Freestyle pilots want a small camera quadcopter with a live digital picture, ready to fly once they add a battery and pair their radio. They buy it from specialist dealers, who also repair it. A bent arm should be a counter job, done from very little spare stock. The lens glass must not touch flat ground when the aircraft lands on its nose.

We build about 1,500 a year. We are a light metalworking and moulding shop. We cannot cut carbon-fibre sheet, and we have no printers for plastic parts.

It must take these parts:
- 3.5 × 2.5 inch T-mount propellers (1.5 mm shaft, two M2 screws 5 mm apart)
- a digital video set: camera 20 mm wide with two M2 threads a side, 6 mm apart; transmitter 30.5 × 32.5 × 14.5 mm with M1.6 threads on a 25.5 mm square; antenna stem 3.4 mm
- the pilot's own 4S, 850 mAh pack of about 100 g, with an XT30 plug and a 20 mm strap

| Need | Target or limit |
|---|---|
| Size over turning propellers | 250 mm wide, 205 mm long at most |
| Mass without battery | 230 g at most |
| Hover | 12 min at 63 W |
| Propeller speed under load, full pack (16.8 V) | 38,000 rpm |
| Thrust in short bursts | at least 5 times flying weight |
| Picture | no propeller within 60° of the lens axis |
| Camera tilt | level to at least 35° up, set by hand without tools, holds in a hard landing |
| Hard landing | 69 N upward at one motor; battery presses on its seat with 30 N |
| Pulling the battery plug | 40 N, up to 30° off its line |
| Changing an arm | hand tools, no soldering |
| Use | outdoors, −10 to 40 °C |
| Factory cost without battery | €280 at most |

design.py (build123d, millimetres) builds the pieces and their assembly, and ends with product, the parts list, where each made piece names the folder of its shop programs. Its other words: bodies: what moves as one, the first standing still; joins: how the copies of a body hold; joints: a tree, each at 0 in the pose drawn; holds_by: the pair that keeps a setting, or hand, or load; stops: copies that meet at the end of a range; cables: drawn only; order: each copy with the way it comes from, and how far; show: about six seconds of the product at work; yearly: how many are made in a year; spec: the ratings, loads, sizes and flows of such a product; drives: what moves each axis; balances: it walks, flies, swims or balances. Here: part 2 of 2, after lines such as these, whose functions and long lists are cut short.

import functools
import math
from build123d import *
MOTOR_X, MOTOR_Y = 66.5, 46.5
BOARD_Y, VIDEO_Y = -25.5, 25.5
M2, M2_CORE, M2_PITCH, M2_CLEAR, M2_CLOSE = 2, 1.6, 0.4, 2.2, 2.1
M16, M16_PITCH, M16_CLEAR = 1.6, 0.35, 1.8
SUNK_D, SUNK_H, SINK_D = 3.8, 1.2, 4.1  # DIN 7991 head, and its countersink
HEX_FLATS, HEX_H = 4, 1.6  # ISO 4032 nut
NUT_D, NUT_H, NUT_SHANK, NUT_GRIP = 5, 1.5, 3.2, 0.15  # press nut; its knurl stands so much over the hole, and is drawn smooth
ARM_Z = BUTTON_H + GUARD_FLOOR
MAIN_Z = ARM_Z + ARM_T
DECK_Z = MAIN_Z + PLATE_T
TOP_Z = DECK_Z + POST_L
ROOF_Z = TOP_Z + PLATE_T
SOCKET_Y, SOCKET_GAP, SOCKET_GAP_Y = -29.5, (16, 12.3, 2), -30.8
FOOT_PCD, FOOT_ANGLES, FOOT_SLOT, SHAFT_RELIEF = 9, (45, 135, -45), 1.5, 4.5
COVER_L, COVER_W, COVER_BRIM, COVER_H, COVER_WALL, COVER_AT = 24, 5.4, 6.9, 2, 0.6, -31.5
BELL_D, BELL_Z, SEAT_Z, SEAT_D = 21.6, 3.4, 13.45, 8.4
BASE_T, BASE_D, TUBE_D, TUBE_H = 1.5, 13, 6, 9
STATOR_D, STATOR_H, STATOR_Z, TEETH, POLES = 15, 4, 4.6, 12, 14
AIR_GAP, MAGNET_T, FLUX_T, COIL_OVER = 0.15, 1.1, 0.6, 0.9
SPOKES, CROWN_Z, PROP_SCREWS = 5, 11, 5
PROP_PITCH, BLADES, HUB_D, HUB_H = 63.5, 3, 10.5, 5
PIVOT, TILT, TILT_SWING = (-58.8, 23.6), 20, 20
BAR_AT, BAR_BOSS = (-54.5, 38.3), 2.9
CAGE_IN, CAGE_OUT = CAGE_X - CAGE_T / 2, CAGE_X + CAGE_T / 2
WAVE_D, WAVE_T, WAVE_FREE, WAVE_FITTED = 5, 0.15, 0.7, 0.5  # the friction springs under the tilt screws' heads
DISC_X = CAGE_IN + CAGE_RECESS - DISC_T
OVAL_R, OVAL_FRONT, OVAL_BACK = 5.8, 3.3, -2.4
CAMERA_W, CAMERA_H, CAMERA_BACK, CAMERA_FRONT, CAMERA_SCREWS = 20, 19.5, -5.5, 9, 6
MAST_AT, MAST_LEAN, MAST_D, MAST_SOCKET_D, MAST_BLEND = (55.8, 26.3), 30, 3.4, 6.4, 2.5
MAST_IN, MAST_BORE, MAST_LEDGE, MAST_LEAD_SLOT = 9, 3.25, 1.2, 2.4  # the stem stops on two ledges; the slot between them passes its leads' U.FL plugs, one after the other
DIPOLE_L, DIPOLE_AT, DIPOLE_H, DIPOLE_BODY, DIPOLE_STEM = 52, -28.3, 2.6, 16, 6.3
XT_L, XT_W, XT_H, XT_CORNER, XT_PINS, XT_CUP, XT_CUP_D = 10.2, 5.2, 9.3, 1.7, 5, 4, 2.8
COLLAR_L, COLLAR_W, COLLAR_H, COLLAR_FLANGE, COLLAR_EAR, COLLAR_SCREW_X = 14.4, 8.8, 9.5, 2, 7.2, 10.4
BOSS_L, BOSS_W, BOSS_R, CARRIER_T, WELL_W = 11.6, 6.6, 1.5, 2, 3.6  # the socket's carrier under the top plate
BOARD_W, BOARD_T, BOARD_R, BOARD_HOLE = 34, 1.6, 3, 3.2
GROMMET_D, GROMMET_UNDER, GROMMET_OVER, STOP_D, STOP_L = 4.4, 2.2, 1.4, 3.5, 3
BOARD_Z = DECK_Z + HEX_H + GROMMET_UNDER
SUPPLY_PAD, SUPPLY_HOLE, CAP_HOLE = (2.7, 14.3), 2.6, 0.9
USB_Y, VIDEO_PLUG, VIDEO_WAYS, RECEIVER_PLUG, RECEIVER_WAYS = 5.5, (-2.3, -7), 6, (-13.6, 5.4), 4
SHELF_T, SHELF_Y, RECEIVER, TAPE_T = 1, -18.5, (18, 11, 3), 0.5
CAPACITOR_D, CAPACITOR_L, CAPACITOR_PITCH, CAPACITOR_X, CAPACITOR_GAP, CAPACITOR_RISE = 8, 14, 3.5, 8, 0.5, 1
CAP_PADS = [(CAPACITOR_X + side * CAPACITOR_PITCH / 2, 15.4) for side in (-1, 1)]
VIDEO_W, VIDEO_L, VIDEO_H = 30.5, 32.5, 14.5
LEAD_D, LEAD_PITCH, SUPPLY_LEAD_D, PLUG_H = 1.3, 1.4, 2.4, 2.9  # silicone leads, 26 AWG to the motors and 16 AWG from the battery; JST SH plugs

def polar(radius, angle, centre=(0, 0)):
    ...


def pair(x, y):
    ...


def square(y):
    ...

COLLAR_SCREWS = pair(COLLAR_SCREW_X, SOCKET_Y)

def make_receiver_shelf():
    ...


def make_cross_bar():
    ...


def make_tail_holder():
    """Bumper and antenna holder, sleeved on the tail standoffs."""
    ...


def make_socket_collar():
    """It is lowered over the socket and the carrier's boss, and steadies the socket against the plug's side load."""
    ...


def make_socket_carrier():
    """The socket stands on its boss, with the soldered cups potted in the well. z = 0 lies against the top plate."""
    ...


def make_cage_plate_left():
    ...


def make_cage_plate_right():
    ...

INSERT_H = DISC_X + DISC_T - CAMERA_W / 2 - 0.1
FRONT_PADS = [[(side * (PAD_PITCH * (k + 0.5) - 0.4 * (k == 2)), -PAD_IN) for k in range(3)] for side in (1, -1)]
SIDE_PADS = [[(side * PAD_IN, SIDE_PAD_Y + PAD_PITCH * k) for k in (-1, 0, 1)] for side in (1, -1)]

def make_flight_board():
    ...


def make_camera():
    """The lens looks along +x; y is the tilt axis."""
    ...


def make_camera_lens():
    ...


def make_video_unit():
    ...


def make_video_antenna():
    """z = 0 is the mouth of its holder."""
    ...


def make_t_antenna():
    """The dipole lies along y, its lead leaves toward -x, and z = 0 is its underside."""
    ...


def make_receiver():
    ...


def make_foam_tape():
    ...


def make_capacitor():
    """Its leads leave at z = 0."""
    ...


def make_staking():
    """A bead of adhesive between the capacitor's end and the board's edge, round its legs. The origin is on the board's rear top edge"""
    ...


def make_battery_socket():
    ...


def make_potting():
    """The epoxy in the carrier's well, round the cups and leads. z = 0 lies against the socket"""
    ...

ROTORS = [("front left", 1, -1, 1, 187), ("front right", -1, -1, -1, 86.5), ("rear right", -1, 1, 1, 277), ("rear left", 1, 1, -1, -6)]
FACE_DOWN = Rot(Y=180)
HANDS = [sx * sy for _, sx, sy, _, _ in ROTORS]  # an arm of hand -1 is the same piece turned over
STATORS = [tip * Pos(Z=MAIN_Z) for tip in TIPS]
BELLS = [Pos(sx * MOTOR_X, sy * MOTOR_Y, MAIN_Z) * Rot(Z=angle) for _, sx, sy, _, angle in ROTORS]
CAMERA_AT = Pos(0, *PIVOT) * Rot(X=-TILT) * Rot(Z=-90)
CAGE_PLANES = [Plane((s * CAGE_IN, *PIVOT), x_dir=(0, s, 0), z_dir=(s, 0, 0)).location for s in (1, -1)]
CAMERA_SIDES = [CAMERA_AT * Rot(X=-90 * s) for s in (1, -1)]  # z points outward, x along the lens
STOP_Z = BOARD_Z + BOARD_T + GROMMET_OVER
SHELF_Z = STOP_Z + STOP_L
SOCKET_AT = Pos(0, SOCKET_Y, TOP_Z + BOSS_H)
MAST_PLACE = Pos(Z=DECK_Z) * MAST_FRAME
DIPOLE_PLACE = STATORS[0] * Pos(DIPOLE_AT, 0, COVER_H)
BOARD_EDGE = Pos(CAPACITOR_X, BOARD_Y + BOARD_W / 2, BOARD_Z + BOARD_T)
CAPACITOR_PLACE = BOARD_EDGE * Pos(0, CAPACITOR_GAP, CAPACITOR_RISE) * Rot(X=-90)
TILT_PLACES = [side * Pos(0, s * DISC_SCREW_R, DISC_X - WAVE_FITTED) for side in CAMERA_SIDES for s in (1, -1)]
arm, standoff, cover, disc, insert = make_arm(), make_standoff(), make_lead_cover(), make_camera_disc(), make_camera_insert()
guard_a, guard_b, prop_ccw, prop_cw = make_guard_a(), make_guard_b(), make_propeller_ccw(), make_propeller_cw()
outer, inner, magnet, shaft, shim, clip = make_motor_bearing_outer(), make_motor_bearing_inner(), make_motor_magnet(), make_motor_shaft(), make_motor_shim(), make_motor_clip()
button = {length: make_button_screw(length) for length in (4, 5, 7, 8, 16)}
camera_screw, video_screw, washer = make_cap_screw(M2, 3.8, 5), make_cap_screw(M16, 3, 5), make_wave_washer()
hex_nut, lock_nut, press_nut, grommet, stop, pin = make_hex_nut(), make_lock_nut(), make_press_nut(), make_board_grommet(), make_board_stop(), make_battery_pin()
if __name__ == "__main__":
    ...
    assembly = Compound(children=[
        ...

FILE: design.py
        *[place * shaft for place in BELLS],  # Motor shaft
        *[place * shim for place in BELLS],  # Motor shim
        *[place * clip for place in BELLS],  # Motor clip
        *[place * Pos(Z=SEAT_Z) * prop_ccw for place in BELLS[0::2]],  # Propeller CCW
        *[place * Pos(Z=SEAT_Z) * prop_cw for place in BELLS[1::2]],  # Propeller CW
        *[place * Pos(*p, SEAT_Z + HUB_H) * button[7] for place in BELLS for p in pair(PROP_SCREWS / 2, 0)],  # Propeller screw
        CAGE_PLANES[0] * make_cage_plate_left(),  # Cage plate left-1
        CAGE_PLANES[1] * make_cage_plate_right(),  # Cage plate right-1
        Pos(-CAGE_IN, *BAR_AT) * Rot(Y=90) * make_cross_bar(),  # Cross bar-1
        *[Pos(s * CAGE_OUT, *BAR_AT) * Rot(Y=90 * s) * button[8] for s in (1, -1)],  # Cross bar screw
        *[side * Pos(Z=DISC_X) * disc for side in CAMERA_SIDES],  # Camera disc
        *[side * Pos(Z=CAMERA_W / 2) * insert for side in CAMERA_SIDES],  # Camera insert
        *[place * washer for place in TILT_PLACES],  # Wave washer
        *[place * FACE_DOWN * button[4] for place in TILT_PLACES],  # Tilt screw
        *[side * Pos(OVAL_FRONT, s * CAMERA_SCREWS / 2, CAMERA_W / 2 + INSERT_H) * camera_screw for side in CAMERA_SIDES for s in (1, -1)],  # Camera screw
        CAMERA_AT * make_camera(),  # Camera-1
        CAMERA_AT * make_camera_lens(),  # Camera lens-1
        Pos(0, BOARD_Y, BOARD_Z) * make_flight_board(),  # Flight board-1
        *[Pos(*p, DECK_Z) * hex_nut for p in square(BOARD_Y)],  # Board nut
        *[Pos(*p, DECK_Z + HEX_H) * grommet for p in square(BOARD_Y)],  # Board grommet
        *[Pos(*p, STOP_Z) * stop for p in square(BOARD_Y)],  # Board stop
        *[Pos(*p, MAIN_Z) * FACE_DOWN * button[16] for p in square(BOARD_Y)],  # Board screw
        *[Pos(*p, SHELF_Z + (SHELF_T if p[1] > BOARD_Y else 0)) * lock_nut for p in square(BOARD_Y)],  # Lock nut
        Pos(Z=SHELF_Z) * make_receiver_shelf(),  # Receiver shelf-1
        Pos(0, SHELF_Y, SHELF_Z + SHELF_T) * make_foam_tape(),  # Foam tape-1
        Pos(0, SHELF_Y, SHELF_Z + SHELF_T + TAPE_T) * make_receiver(),  # Receiver-1
        DIPOLE_PLACE * make_t_antenna(),  # T antenna-1
        CAPACITOR_PLACE * make_capacitor(),  # Capacitor-1
        BOARD_EDGE * make_staking(),  # Staking-1
        Pos(0, VIDEO_Y, DECK_Z) * make_video_unit(),  # Video unit-1
        *[Pos(*p, MAIN_Z) * FACE_DOWN * video_screw for p in square(VIDEO_Y)],  # Video unit screw
        Pos(Z=DECK_Z) * make_tail_holder(),  # Tail holder-1
        MAST_PLACE * make_video_antenna(),  # Video antenna-1
        Pos(0, SOCKET_Y, ROOF_Z) * make_socket_collar(),  # Socket collar-1
        SOCKET_AT * make_battery_socket(),  # Battery socket-1
        *[SOCKET_AT * Pos(*p) * pin for p in pair(XT_PINS / 2, 0)],  # Battery socket pin
        SOCKET_AT * make_potting(),  # Potting-1
        *[Pos(*p, ROOF_Z + COLLAR_FLANGE) * button[7] for p in COLLAR_SCREWS],  # Collar screw
        Pos(0, SOCKET_Y, TOP_Z) * make_socket_carrier(),  # Socket carrier-1
        *[Pos(*p, TOP_Z - CARRIER_T) * FACE_DOWN * press_nut for p in COLLAR_SCREWS],  # Press nut
    ])


# ================ Cables


def lead(d, finish, points, bodies=None):
    """A cable through those points. It leaves each the way that its neighbours lie, unless the point is given as (place, way)."""
    places = [Vector(p[0] if len(tuple(p)) == 2 else p) for p in points]
    ways = [Vector(p[1]) if len(tuple(p)) == 2 else b - a for p, a, b in zip(points, places[:1] + places, places[1:] + places[-1:])]
    bodies = bodies or ["frame"] * len(points)
    return {"d": d, "finish": finish, "through": [[body, [round(v, 2) for v in p], [round(v, 2) for v in way.normalized()]] for body, p, way in zip(bodies, places, ways)]}


def at(place, *point):
    return (place * Pos(*point)).position


def on_board(x, y, z):
    return x, BOARD_Y + y, BOARD_Z + z


def motor_leads(index):
    """Three leads from the winding, under the cover, to the board: the rear ones arch over it, the front ones run under its edge."""
    _, side, end, _, _ = ROTORS[index]
    motor, leads = STATORS[index], []
    inward = at(motor, -1, 0, 0) - motor.position
    for k in (-1, 0, 1):  # k = 1 lies on the arm's outer edge, farthest from the middle of the aircraft
        v = LEAD_PITCH * k * HANDS[index]
        way = [at(motor, u, v, z) for u, z in ((-5.3, STATOR_Z - COIL_OVER), (-7.4, 1.8))]
        way += [(at(motor, u, v, LEAD_D / 2 + 0.05), inward) for u in (-12, COVER_AT - COVER_L / 2)]
        if end > 0:
            x, y = SIDE_PADS[side < 0][1 - k]
            way += [(side * (26.4 - 0.3 * k), 17.4 + 1.4 * k, DECK_Z + 0.6), (side * (20.2 - 0.3 * k), 16.7 + 0.9 * k, DECK_Z + 2.4 + 1.2 * k), (side * 17.4, 10.5, DECK_Z + 3 + 1.4 * k),
                    (side * 17.5, -1, DECK_Z + 5 + 1.4 * k), (side * 17.6, -13, DECK_Z + 9.6 + 1.4 * k), (side * 17, -22, DECK_Z + 10.6 + 1.4 * k), (on_board(x, y, BOARD_T), (0, -0.3, -1))]
        else:
            x, y = FRONT_PADS[side < 0][1 - k]
            low, out = DECK_Z + LEAD_D / 2 + 0.05, LEAD_PITCH * k
            way += [((side * 23.4, -18 - out, low), (-side, 0, 0)), *[((side * (17.4 + out), along, low), (0, -1, 0)) for along in (-24, -37.6)],
                    ((side * 12.1, -42.9 - out, low), (-side, 0, 0)), (on_board(x, y, 0), (-side * 0.7, 0.3 + 0.3 * k, 1))]
        leads.append(lead(LEAD_D, "black rubber", way))
    return leads


def harness(k, finish):
    """From the plug at the board's front, back under the top plate and over the video unit to its socket."""
    x, y = VIDEO_PLUG
    spread, high, rear = k - 1.5, TOP_Z - CARRIER_T - 0.9, VIDEO_Y + VIDEO_L / 2
    way = k - (VIDEO_WAYS - 1) / 2  # the wires take the first four ways of both sockets, counted from -x
    return lead(1, finish, [(on_board(x + way, y, BOARD_T + PLUG_H), (0, 0, 1)), (on_board(x - 0.6 + way, y - 3.6, BOARD_T + PLUG_H + 3.6), (-0.3, -1, 0)), ((-5.5 + spread, -42, high - 6.2), (-0.3, -1, 0)),
                            ((-6.3 + spread, -45.2, high - 3.1), (0, 0, 1)), ((-6.3 + spread, -42, high), (0, 1, 0)), ((-5.8 + spread, SOCKET_Y, high), (0, 1, 0)), (-10 + 1.1 * spread, -17, high),
                            (-10.5 + 1.1 * spread, -4, high), ((1.3 * spread, 17, high), (0.1, 1, 0)), (1.3 * spread, rear - 1, high - 0.6), ((1.2 * spread, rear + 4.2, DECK_Z + 13), (0, 0, -1)),
                            ((way, rear, DECK_Z + 9), (0, -1, 0)), (way, rear - 1.4, DECK_Z + 9)])


def receiver_lead(k, finish):
    x, y = RECEIVER_PLUG
    top, row = SHELF_Z + SHELF_T + TAPE_T + RECEIVER[2], SHELF_Y + k - 3
    return lead(0.8, finish, [(on_board(x, y + k - 1.5, BOARD_T + PLUG_H), (0, 0, 1)), ((x - 0.8, row, top - 2), (0, 0, 1)), ((x + 3, row, top + 1.7), (1, 0, 0)), ((x + 7.5, row, top), (1, 0, -0.6))])


def battery_lead(side, finish):
    """Straight down from its potted cup, round a bend of three diameters, and under the shelf to the board"""
    x, y = SUPPLY_PAD
    low, radius, pin = SHELF_Z - 1.6, 7.5, side * XT_PINS / 2
    bend = [((pin, *polar(radius, angle, (SOCKET_Y + radius, low + radius))), (0, *polar(1, angle + 90))) for angle in (180, 225, 270)]
    return lead(SUPPLY_LEAD_D, finish, [(at(SOCKET_AT, pin, 0, -XT_CUP), (0, 0, -1)), *bend, ((side * x, BOARD_Y + y - 6, low), (0, 1, 0)), (on_board(side * x, y, BOARD_T), (0, 0.8, -1))])


def capacitor_lead(side, pad):
    """A sleeved leg, bent down into its pad."""
    return lead(0.9, "black rubber", [(at(CAPACITOR_PLACE, side * CAPACITOR_PITCH / 2, 0, 0), (0, -1, 0)), (on_board(*pad, BOARD_T), (0, -0.8, -1))])


COLOURS = ["red plastic", "black plastic", "white plastic", "yellow plastic"]
cables = [
    *[cable for index in range(4) for cable in motor_leads(index)],
    battery_lead(1, "red rubber"), battery_lead(-1, "black rubber"), *[capacitor_lead(side, pad) for side, pad in zip((-1, 1), CAP_PADS)],
    *[harness(k, colour) for k, colour in enumerate(COLOURS)],
    *[receiver_lead(k, colour) for k, colour in enumerate(COLOURS)],
    # The camera's cable: its turn in the middle bay gives the slack to tilt the camera and to draw the cage out
    lead(1.6, "black rubber", [(at(CAMERA_AT, CAMERA_BACK - 1.5, 0, 0), at(CAMERA_AT, -1, 0, 0) - CAMERA_AT.position), ((0, -35, 24.3), (0, 1, 0.2)), ((0, SHELF_Y, 25.2), (0, 1, 0)),
                               *[((*polar(6, 90 * k, (-6, -2)), 24 - 1.1 * k), (*polar(1, 90 * k + 90), -0.1)) for k in range(5)], ((0, VIDEO_Y - VIDEO_L / 2 - 2.5, DECK_Z + 10.5), (0, 1, 0))],
         ["camera"] + ["frame"] * 8),
    # The radio's antenna lead passes behind the standoff and stays low, under a plug in the USB socket
    lead(1.1, "black rubber", [((6.5, SHELF_Y + RECEIVER[1] / 2, SHELF_Z + 3), (0.2, 1, 0)), (12, -6.5, 21), (19.5, -6, 18.3), (24.4, -9.2, 12.4), (27.8, -16.4, 10),
                               at(DIPOLE_PLACE, -12, 0, 0.9), at(DIPOLE_PLACE, -DIPOLE_STEM, 0, DIPOLE_H / 2)]),
    # The video antenna's two leads, with slack to plug them
    *[lead(1.1, "black rubber", [*[(at(MAST_PLACE, 0.6 * s, 0, -depth), (0, *polar(-1, 90 - MAST_LEAN))) for depth in (MAST_IN, MAST_IN + MAST_LEDGE + 0.5)],
                                 ((5.2 * s, 47.4, 12.8), (s, -0.1, 0)), ((9.6 * s, 46.6, 16.6), (0, 0, 1)), ((8.6 * s, VIDEO_Y + VIDEO_L / 2, 20.4), (0, -1, 0))]) for s in (1, -1)],
]

# ================ The product


def made(folder, material, finish, **more):
    return {"folder": folder, "material": material, "finish": finish, **more}


def thread(start, end, male=False, d=M2, pitch=M2_PITCH):
    return {"male": male, "d": d, "pitch": pitch, "from": list(start), "to": list(end)}


def button_screw(length, locking="thread lock"):
    return {"bought": f"button head socket screw M2x{length}, 10.9, {locking}", "material": "alloy steel", "finish": "nickel", "threads": [thread((0, 0, 0), (0, 0, -length), True)]}


def sunk_screw(length):
    return {"bought": f"countersunk socket screw DIN 7991 M2x{length}, 10.9, thread lock", "material": "alloy steel", "finish": "nickel", "threads": [thread((0, 0, -SUNK_H), (0, 0, -length), True)]}


def motor_part(material, finish, grams, **more):
    return {"bought": "brushless outrunner motor 1504, 3100 KV, 16.8 V 12.5 A, shaft 1.5", "material": material, "finish": finish, "grams": grams, **more}


def copies(piece, *numbers):
    return [f"{piece}-{n}" for n in numbers]


def share(piece, index, each):
    """The copies of a piece that belong to one rotor."""
    return copies(piece, *range(index * each + 1, index * each + each + 1))


def propeller_copy(index):
    return f"Propeller {('CCW', 'CW')[index % 2]}-{index // 2 + 1}"


def guard_copy(index):
    return f"Motor guard {'A' if HANDS[index] > 0 else 'B'}-{index // 2 + 1}"


def turning_parts(index):
    return [c for piece, each in (("bell", 1), ("flux ring", 1), ("magnet", POLES), ("shaft", 1), ("shim", 1), ("clip", 1), ("bearing inner ring", 2)) for c in share(f"Motor {piece}", index, each)]


def standing_parts(index):
    return [c for piece, each in (("base", 1), ("stator", 1), ("winding", 1), ("bearing outer ring", 2)) for c in share(f"Motor {piece}", index, each)]


def put(names, way=None, travel=30, **more):
    return {"put": [names] if isinstance(names, str) else names, **({"from": list(way), "travel": travel} if way else {}), **more}


def cheek(n, plate):
    """A cage plate with its disc. Each tilt screw is run in until its washer stops rattling, then half a turn more, which sets the washer."""
    inward = (2 * n - 3, 0, 0)
    return {"group": f"cheek {n}", "steps": [put(plate), put(f"Camera disc-{n}", inward, 10), put(share("Wave washer", n - 1, 2), inward, 10), put(share("Tilt screw", n - 1, 2), inward, 10)]}


def cage_side(n):
    side = (3 - 2 * n, 0, 0)
    return [put(f"Camera insert-{n}", side, 10), put(share("Camera screw", n - 1, 2), side, 10), put(f"@cheek {n}", side, 10)]


def bought_propeller(hand):
    return {"bought": f"three-blade propeller 3.5 x 2.5 inch, T-mount, {hand}", "material": "PC", "finish": "#a4a4a6 clear", "grams": 1.6}


FRAME, FRAME_LOOK = "aluminium 7075-T6", "dark grey anodised"
LAMINATE, LAMINATE_LOOK = "phenolic laminate", "#38383a plastic"  # the discs' friction faces, and what must insulate
BLACK, ANODISED = "#232324 plastic", "black anodised"
CAMERA_UNIT = "digital FPV camera of the O3 video set, 20 wide, 155 degrees"
SOCKET_UNIT = "XT30U-M battery socket, 15 A lasting, 30 A peak, 0.7 milliohm"
ABOVE, BELOW = (0, 0, 1), (0, 0, -1)
ROTOR_SPEED, THRUST = 38000 * 6, 4.25  # degrees a second, loaded; newtons of one rotor

product = {
    "name": "3.5-inch FPV quadcopter",
    "yearly": 1500,
    "pieces": {
        "Main plate": made("main_plate", FRAME, FRAME_LOOK),
        "Belly plate": made("belly_plate", FRAME, FRAME_LOOK),
        "Top plate": made("top_plate", FRAME, FRAME_LOOK),
        "Arm": made("arm", FRAME, FRAME_LOOK),
        "Camera disc": made("camera_disc", LAMINATE, LAMINATE_LOOK),
        "Receiver shelf": made("receiver_shelf", LAMINATE, LAMINATE_LOOK),
        "Socket carrier": made("socket_carrier", LAMINATE, LAMINATE_LOOK),
        "Standoff": made("standoff", "aluminium 6061-T6", "dark grey anodised"),
        "Cross bar": made("cross_bar", "aluminium 6061-T6", "dark grey anodised"),
        "Cage plate left": made("cage_plate_left", "aluminium 7075-T6", ANODISED),
        "Cage plate right": made("cage_plate_right", "aluminium 7075-T6", ANODISED),
        "Camera insert": made("camera_insert", "silicone", "black rubber"),
        "Motor guard A": made("motor_guard_a", "TPU", BLACK),
        "Motor guard B": made("motor_guard_b", "TPU", BLACK),
        "Tail holder": made("tail_holder", "TPU", BLACK),
        "Socket collar": made("socket_collar", "PA6-GF30", BLACK),
        "Lead cover": made("lead_cover", "PA6", "#48484a plastic"),
        "Flight board": made("flight_board", "FR4", "green"),
        "Propeller CCW": bought_propeller("anticlockwise"),
        "Propeller CW": bought_propeller("clockwise"),
        "Motor base": motor_part("aluminium 7075", "black anodised", 0.6, threads=[thread((*polar(FOOT_PCD / 2, a), 0), (*polar(FOOT_PCD / 2, a), BASE_T)) for a in (45, 135, 225, 315)]),
        "Motor stator": motor_part("silicon steel", "#3f6b3a paint", 2.2),
        "Motor winding": motor_part("copper", "copper", 1.8),
        "Motor bearing outer ring": motor_part("bearing steel", "steel", 0.14),
        "Motor bearing inner ring": motor_part("bearing steel", "steel", 0.06),
        "Motor bell": motor_part("aluminium 7075", "#3c3d40 paint", 2.1, threads=[thread((*p, SEAT_Z), (*p, CROWN_Z)) for p in pair(PROP_SCREWS / 2, 0)]),
        "Motor flux ring": motor_part("steel", "steel", 1.4),
        "Motor magnet": motor_part("neodymium N52H", "nickel", 0.11),
        "Motor shaft": motor_part("hardened steel", "steel", 0.4),
        "Motor shim": motor_part("brass", "brass", 0.005),
        "Motor clip": motor_part("spring steel", "blackened steel", 0.02),
        "Camera": {"bought": CAMERA_UNIT, "material": "plastic and aluminium", "finish": "#2c2c2e plastic", "grams": 7.6,
                   "threads": [thread((OVAL_FRONT, s * CAMERA_W / 2, z), (OVAL_FRONT, s * (CAMERA_W / 2 - 3.5), z)) for s in (1, -1) for z in (CAMERA_SCREWS / 2, -CAMERA_SCREWS / 2)]},
        "Camera lens": {"bought": CAMERA_UNIT, "material": "glass", "finish": "#50555c plastic", "grams": 0.8},
        "Video unit": {"bought": "O3 digital video transmitter, 5.8 GHz, 7.4 to 26.4 V, 8 W", "material": "aluminium", "finish": "#58595c paint", "grams": 28,
                       "threads": [thread((*p, 0), (*p, 4), d=M16, pitch=M16_PITCH) for p in square(0)]},
        "Video antenna": {"bought": "dual-polarised 5.8 GHz video antenna, stem 3.4", "material": "plastic", "finish": "#2c2c2e plastic", "grams": 3},
        "Receiver": {"bought": "868/915 MHz nano radio receiver, 5 V, sleeved, 18 x 11", "material": "plastic", "finish": "#404042 plastic", "grams": 0.9},
        "T antenna": {"bought": "868/915 MHz mini T dipole antenna", "material": "plastic", "finish": BLACK, "grams": 1.5},
        "Capacitor": {"bought": "low-ESR electrolytic capacitor 470 uF 35 V, 8 x 14", "material": "aluminium", "finish": "#6a6b6e paint", "grams": 1.3},
        "Battery socket": {"bought": SOCKET_UNIT, "material": "PA6", "finish": "#e8a030 plastic", "grams": 0.3},
        "Battery socket pin": {"bought": SOCKET_UNIT, "material": "brass", "finish": "gold", "grams": 0.35},
        "Board grommet": {"bought": "silicone board grommet M2, 4.4 x 5.2, for a 3.2 hole", "material": "silicone", "finish": "black rubber"},
        "Board stop": {"bought": "knurled round spacer M2 x 3, 3.5 across, threaded through", "material": "aluminium", "finish": ANODISED, "threads": [thread((0, 0, 0), (0, 0, STOP_L))]},
        "Staking": {"bought": "neutral-cure silicone staking adhesive", "material": "silicone", "finish": "black rubber"},
        "Potting": {"bought": "two-part epoxy potting adhesive", "material": "epoxy", "finish": BLACK},
        "Wave washer": {"bought": f"wave spring washer {M2_CLEAR} x {WAVE_D} x {WAVE_T}, {WAVE_FREE} free, 12 N at {WAVE_FITTED}", "material": "stainless spring steel 301", "finish": "blackened steel", "grams": 0.02},
        "Foam tape": {"bought": "double-sided foam tape pad 12 x 6 x 0.5", "material": "foam", "finish": "black rubber"},
        "Press nut": {"bought": "knurled broaching press nut M2, for a 3.2 hole", "material": "steel", "finish": "blackened steel", "threads": [thread((0, 0, NUT_H), (0, 0, -1.5))]},
        "Board nut": {"bought": "ISO4032 M2"},
        "Lock nut": {"bought": "ISO10511 M2"},
        "Arm key screw": sunk_screw(10),
        "Arm screw": sunk_screw(12),
        "Top plate screw": sunk_screw(6),
        "Frame screw": button_screw(5),
        "Motor screw": button_screw(7),
        "Cross bar screw": button_screw(8),
        "Propeller screw": button_screw(7, "nylon patch"),
        "Collar screw": button_screw(7),
        "Tilt screw": button_screw(4, "nylon patch"),
        "Board screw": button_screw(16),
        "Camera screw": {"bought": "ISO4762 M2x5, thread lock", "finish": "nickel"},
        "Video unit screw": {"bought": "ISO4762 M1.6x5, thread lock", "finish": "nickel"},
    },
    "bodies": {
        "frame": ["Main plate-1"],
        **{f"{name} rotor": turning_parts(i) + [propeller_copy(i)] + share("Propeller screw", i, 2) for i, (name, *_) in enumerate(ROTORS)},
        "camera": ["Camera-1", "Camera lens-1", *copies("Camera disc", 1, 2), *copies("Camera insert", 1, 2), *copies("Camera screw", 1, 2, 3, 4)],
    },
    "joins": [
        *[[f"Press nut-{n}", "Main plate-1", "press"] for n in (1, 2)],
        *[[f"Press nut-{n}", "Socket carrier-1", "press"] for n in (3, 4)],
        *[[f"Lead cover-{n}", f"Arm-{n}", "glue"] for n in (1, 2, 3, 4)],  # covers and T antenna hold by transfer tape, and peel off for a change of arm
        ["T antenna-1", "Lead cover-1", "glue"],
        ["Foam tape-1", "Receiver shelf-1", "glue"], ["Receiver-1", "Foam tape-1", "glue"],
        ["Staking-1", "Flight board-1", "glue"], ["Capacitor-1", "Staking-1", "glue"],  # the capacitor floats with the board, 3 clear of the video unit at its vent
        ["Video antenna-1", "Tail holder-1", "press"],
        *[[f"Standoff-{n}", "Tail holder-1", "press"] for n in (5, 6)],
        *[[copy, "Potting-1", "glue"] for copy in ("Socket carrier-1", "Battery socket-1", *copies("Battery socket pin", 1, 2))],
        ["Battery socket-1", "Socket carrier-1", "glue"],
    ],
    "joints": [
        *[{"name": name, "type": "hinge", "on": "frame", "moves": f"{name} rotor", "at": [sx * MOTOR_X, sy * MOTOR_Y, MAIN_Z + STATOR_Z], "axis": [0, 0, hand]} for name, sx, sy, hand, _ in ROTORS],
        # Set by hand, 0 to 40 degrees up. Friction holds it: four wave washers press the discs into their seats, for about 0.2 N m.
        {"name": "camera tilt", "type": "hinge", "on": "frame", "moves": "camera", "at": [0, *PIVOT], "axis": [-1, 0, 0], "range": [-TILT_SWING, TILT_SWING], "holds_by": ["Wave washer-1", "Camera disc-1"]},
    ],
    "stops": [{"joint": "camera tilt", "at": s * TILT_SWING, "between": ["Camera disc-1", "Tilt screw-1"]} for s in (1, -1)],
    # 3100 rpm a volt is 0.00308 N m an ampere: 0.038 at the peak of 12.4 A, 0.025 at a lasting 8 A. Speed and thrust are the motor maker's, at that peak, with a propeller of this size.
    # Wide blades at rest in still air may take the peak from 32,000 rpm. The flight controller reads its shunt and holds the four motors together to BURST_AMPS for BURST_SECONDS, then to HELD_AMPS; one alone can still take its peak.
    "drives": [{"joint": name, "by": [f"Motor stator-{i + 1}", f"Motor bell-{i + 1}"], "rated": 0.025, "peak": 0.038, "speed": ROTOR_SPEED} for i, (name, *_) in enumerate(ROTORS)],
    "balances": True,

    # Rails. Battery, 4S, 14.8 to 16.8 V: XT30 socket, two 16 AWG leads, board; it feeds the four bridges, the capacitor and the video unit (0.6 A, harness).
    # 12 V, 30 mA, from its own regulator: the four gate drivers.
    # 5 V, 1 A, from the board's converter: receiver (four wires). 3.3 V, 0.3 A, from its regulator: controllers, gyro, barometer, log memory.
    # Each motor has a three-phase bridge of its own on the board and three 26 AWG leads (12.4 A peak); it has no brake or encoder, and its angle is read from the back-EMF.
    # The camera is fed by the video unit through its coaxial cable. Pulling the battery's plug cuts the drives; the radio's arming switch stops them.
    # There is no fuse or switch. The battery and its strap are the pilot's. The board bears full throttle only in the rotors' wind, so the flight controller stops all four motors when the back-EMF shows a jammed propeller.
    # Motor, battery and capacitor leads are soldered; the harness has a six-way plug and the receiver a four-way one, so neither fits the other's socket.
    "cables": cables,
    "order": [
        put("Main plate-1"),
        put(copies("Press nut", 1, 2), ABOVE),
        put("Video unit-1", ABOVE),
        put(copies("Video unit screw", 1, 2, 3, 4), BELOW),
        *[step for n in (1, 2, 3, 4) for step in (put(f"Board screw-{n}", BELOW), put(f"Board nut-{n}", ABOVE))],
        *[put(f"Arm-{n}", BELOW) for n in (1, 2, 3, 4)],
        put("Belly plate-1", BELOW),
        put(copies("Arm key screw", 1, 2), BELOW),
        put(copies("Standoff", 1, 2, 3, 4, 5, 6), ABOVE),
        put(copies("Arm screw", 1, 2, 3, 4) + copies("Frame screw", 1, 2), BELOW),
        put([guard_copy(i) for i in range(4)], BELOW),
        *[put(standing_parts(i) + turning_parts(i), ABOVE) for i in range(4)],
        put(copies("Motor screw", *range(1, 13)), BELOW),  # to 0.05 N m; even through a crushed guard their tips stay 0.7 short of the winding
        # The battery leads are passed through the carrier, soldered to the open cups, cleaned and potted bare, for the epoxy holds and insulates the cups; then they and the capacitor are soldered to the board, on the bench.
        {"group": "socket", "steps": [put("Socket carrier-1"), put(copies("Press nut", 3, 4), BELOW), put(["Battery socket-1", *copies("Battery socket pin", 1, 2)], ABOVE),
                                      put("Potting-1", in_place="poured")]},
        {"group": "board", "steps": [put("Flight board-1"), put(copies("Board grommet", 1, 2, 3, 4), BELOW, 15), put("Capacitor-1", ABOVE), put("Staking-1", in_place="poured")]},
        put("@board", ABOVE),
        put(copies("Board stop", 1, 2, 3, 4), ABOVE),  # half a turn past touching the grommets; the lock nuts then jam against them
        put("Receiver shelf-1", ABOVE),
        put(copies("Lock nut", 1, 2, 3, 4), ABOVE),
        put(copies("Lead cover", 1, 2, 3, 4), ABOVE),
        put("Foam tape-1", ABOVE),
        put(["Receiver-1", "T antenna-1"], ABOVE),
        put("Tail holder-1", ABOVE),
        put("Video antenna-1", (0, *polar(1, 90 - MAST_LEAN))),
        cheek(1, "Cage plate left-1"), cheek(2, "Cage plate right-1"),
        {"group": "cage", "steps": [put(["Camera-1", "Camera lens-1"]), *cage_side(1), put("Cross bar-1", (-1, 0, 0)), put("Cross bar screw-1", (1, 0, 0)), *cage_side(2), put("Cross bar screw-2", (-1, 0, 0))]},
        put("@cage", (0, -1, 0), 45),
        put(copies("Frame screw", 3, 4, 5, 6), BELOW),
        put("@socket", ABOVE),  # it stands on its leads; the top plate passes over it, and comes off again with no lead on it
        put("Top plate-1", ABOVE),
        put(copies("Top plate screw", 1, 2, 3, 4, 5, 6) + copies("Frame screw", 7, 8), ABOVE),
        put("Socket collar-1", ABOVE),
        put(copies("Collar screw", 1, 2), ABOVE),
        put([propeller_copy(i) for i in range(4)], ABOVE),
        put(copies("Propeller screw", *range(1, 9)), ABOVE),
    ],
    "show": [
        {"move": {"camera tilt": -TILT_SWING}, "seconds": 0.7},
        {"move": {"camera tilt": TILT_SWING}, "seconds": 1},
        {"move": {"camera tilt": 0, **{name: 360 for name, *_ in ROTORS}}, "seconds": 1.3},
        {"move": {name: 3600 for name, *_ in ROTORS}, "seconds": 3, "steady": True},
    ],
    "spec": {"grams": 210, "volts": 16.8, "watts": 63, "run_hours": 0.2, "use": "outdoor", "celsius": [-10, 40], "rpm": 32000,  # watts: a 12 minute hover on 850 mAh; rpm: all four rotors at BURST_AMPS
             "loads": [{"on": "Motor base-1", "newtons": THRUST, "way": list(ABOVE)},
                       {"on": "Top plate-1", "newtons": 30, "way": list(BELOW), "at": [0, 0, ROOF_Z]},  # the battery's 100 g in a hard landing
                       {"on": "Arm-1", "newtons": 69, "way": list(ABOVE), "at": [MOTOR_X, -MOTOR_Y, ARM_Z]},  # the same landing, on one arm
                       {"on": "Battery socket-1", "newtons": 40, "way": list(ABOVE)}]},  # pulling its plug
}
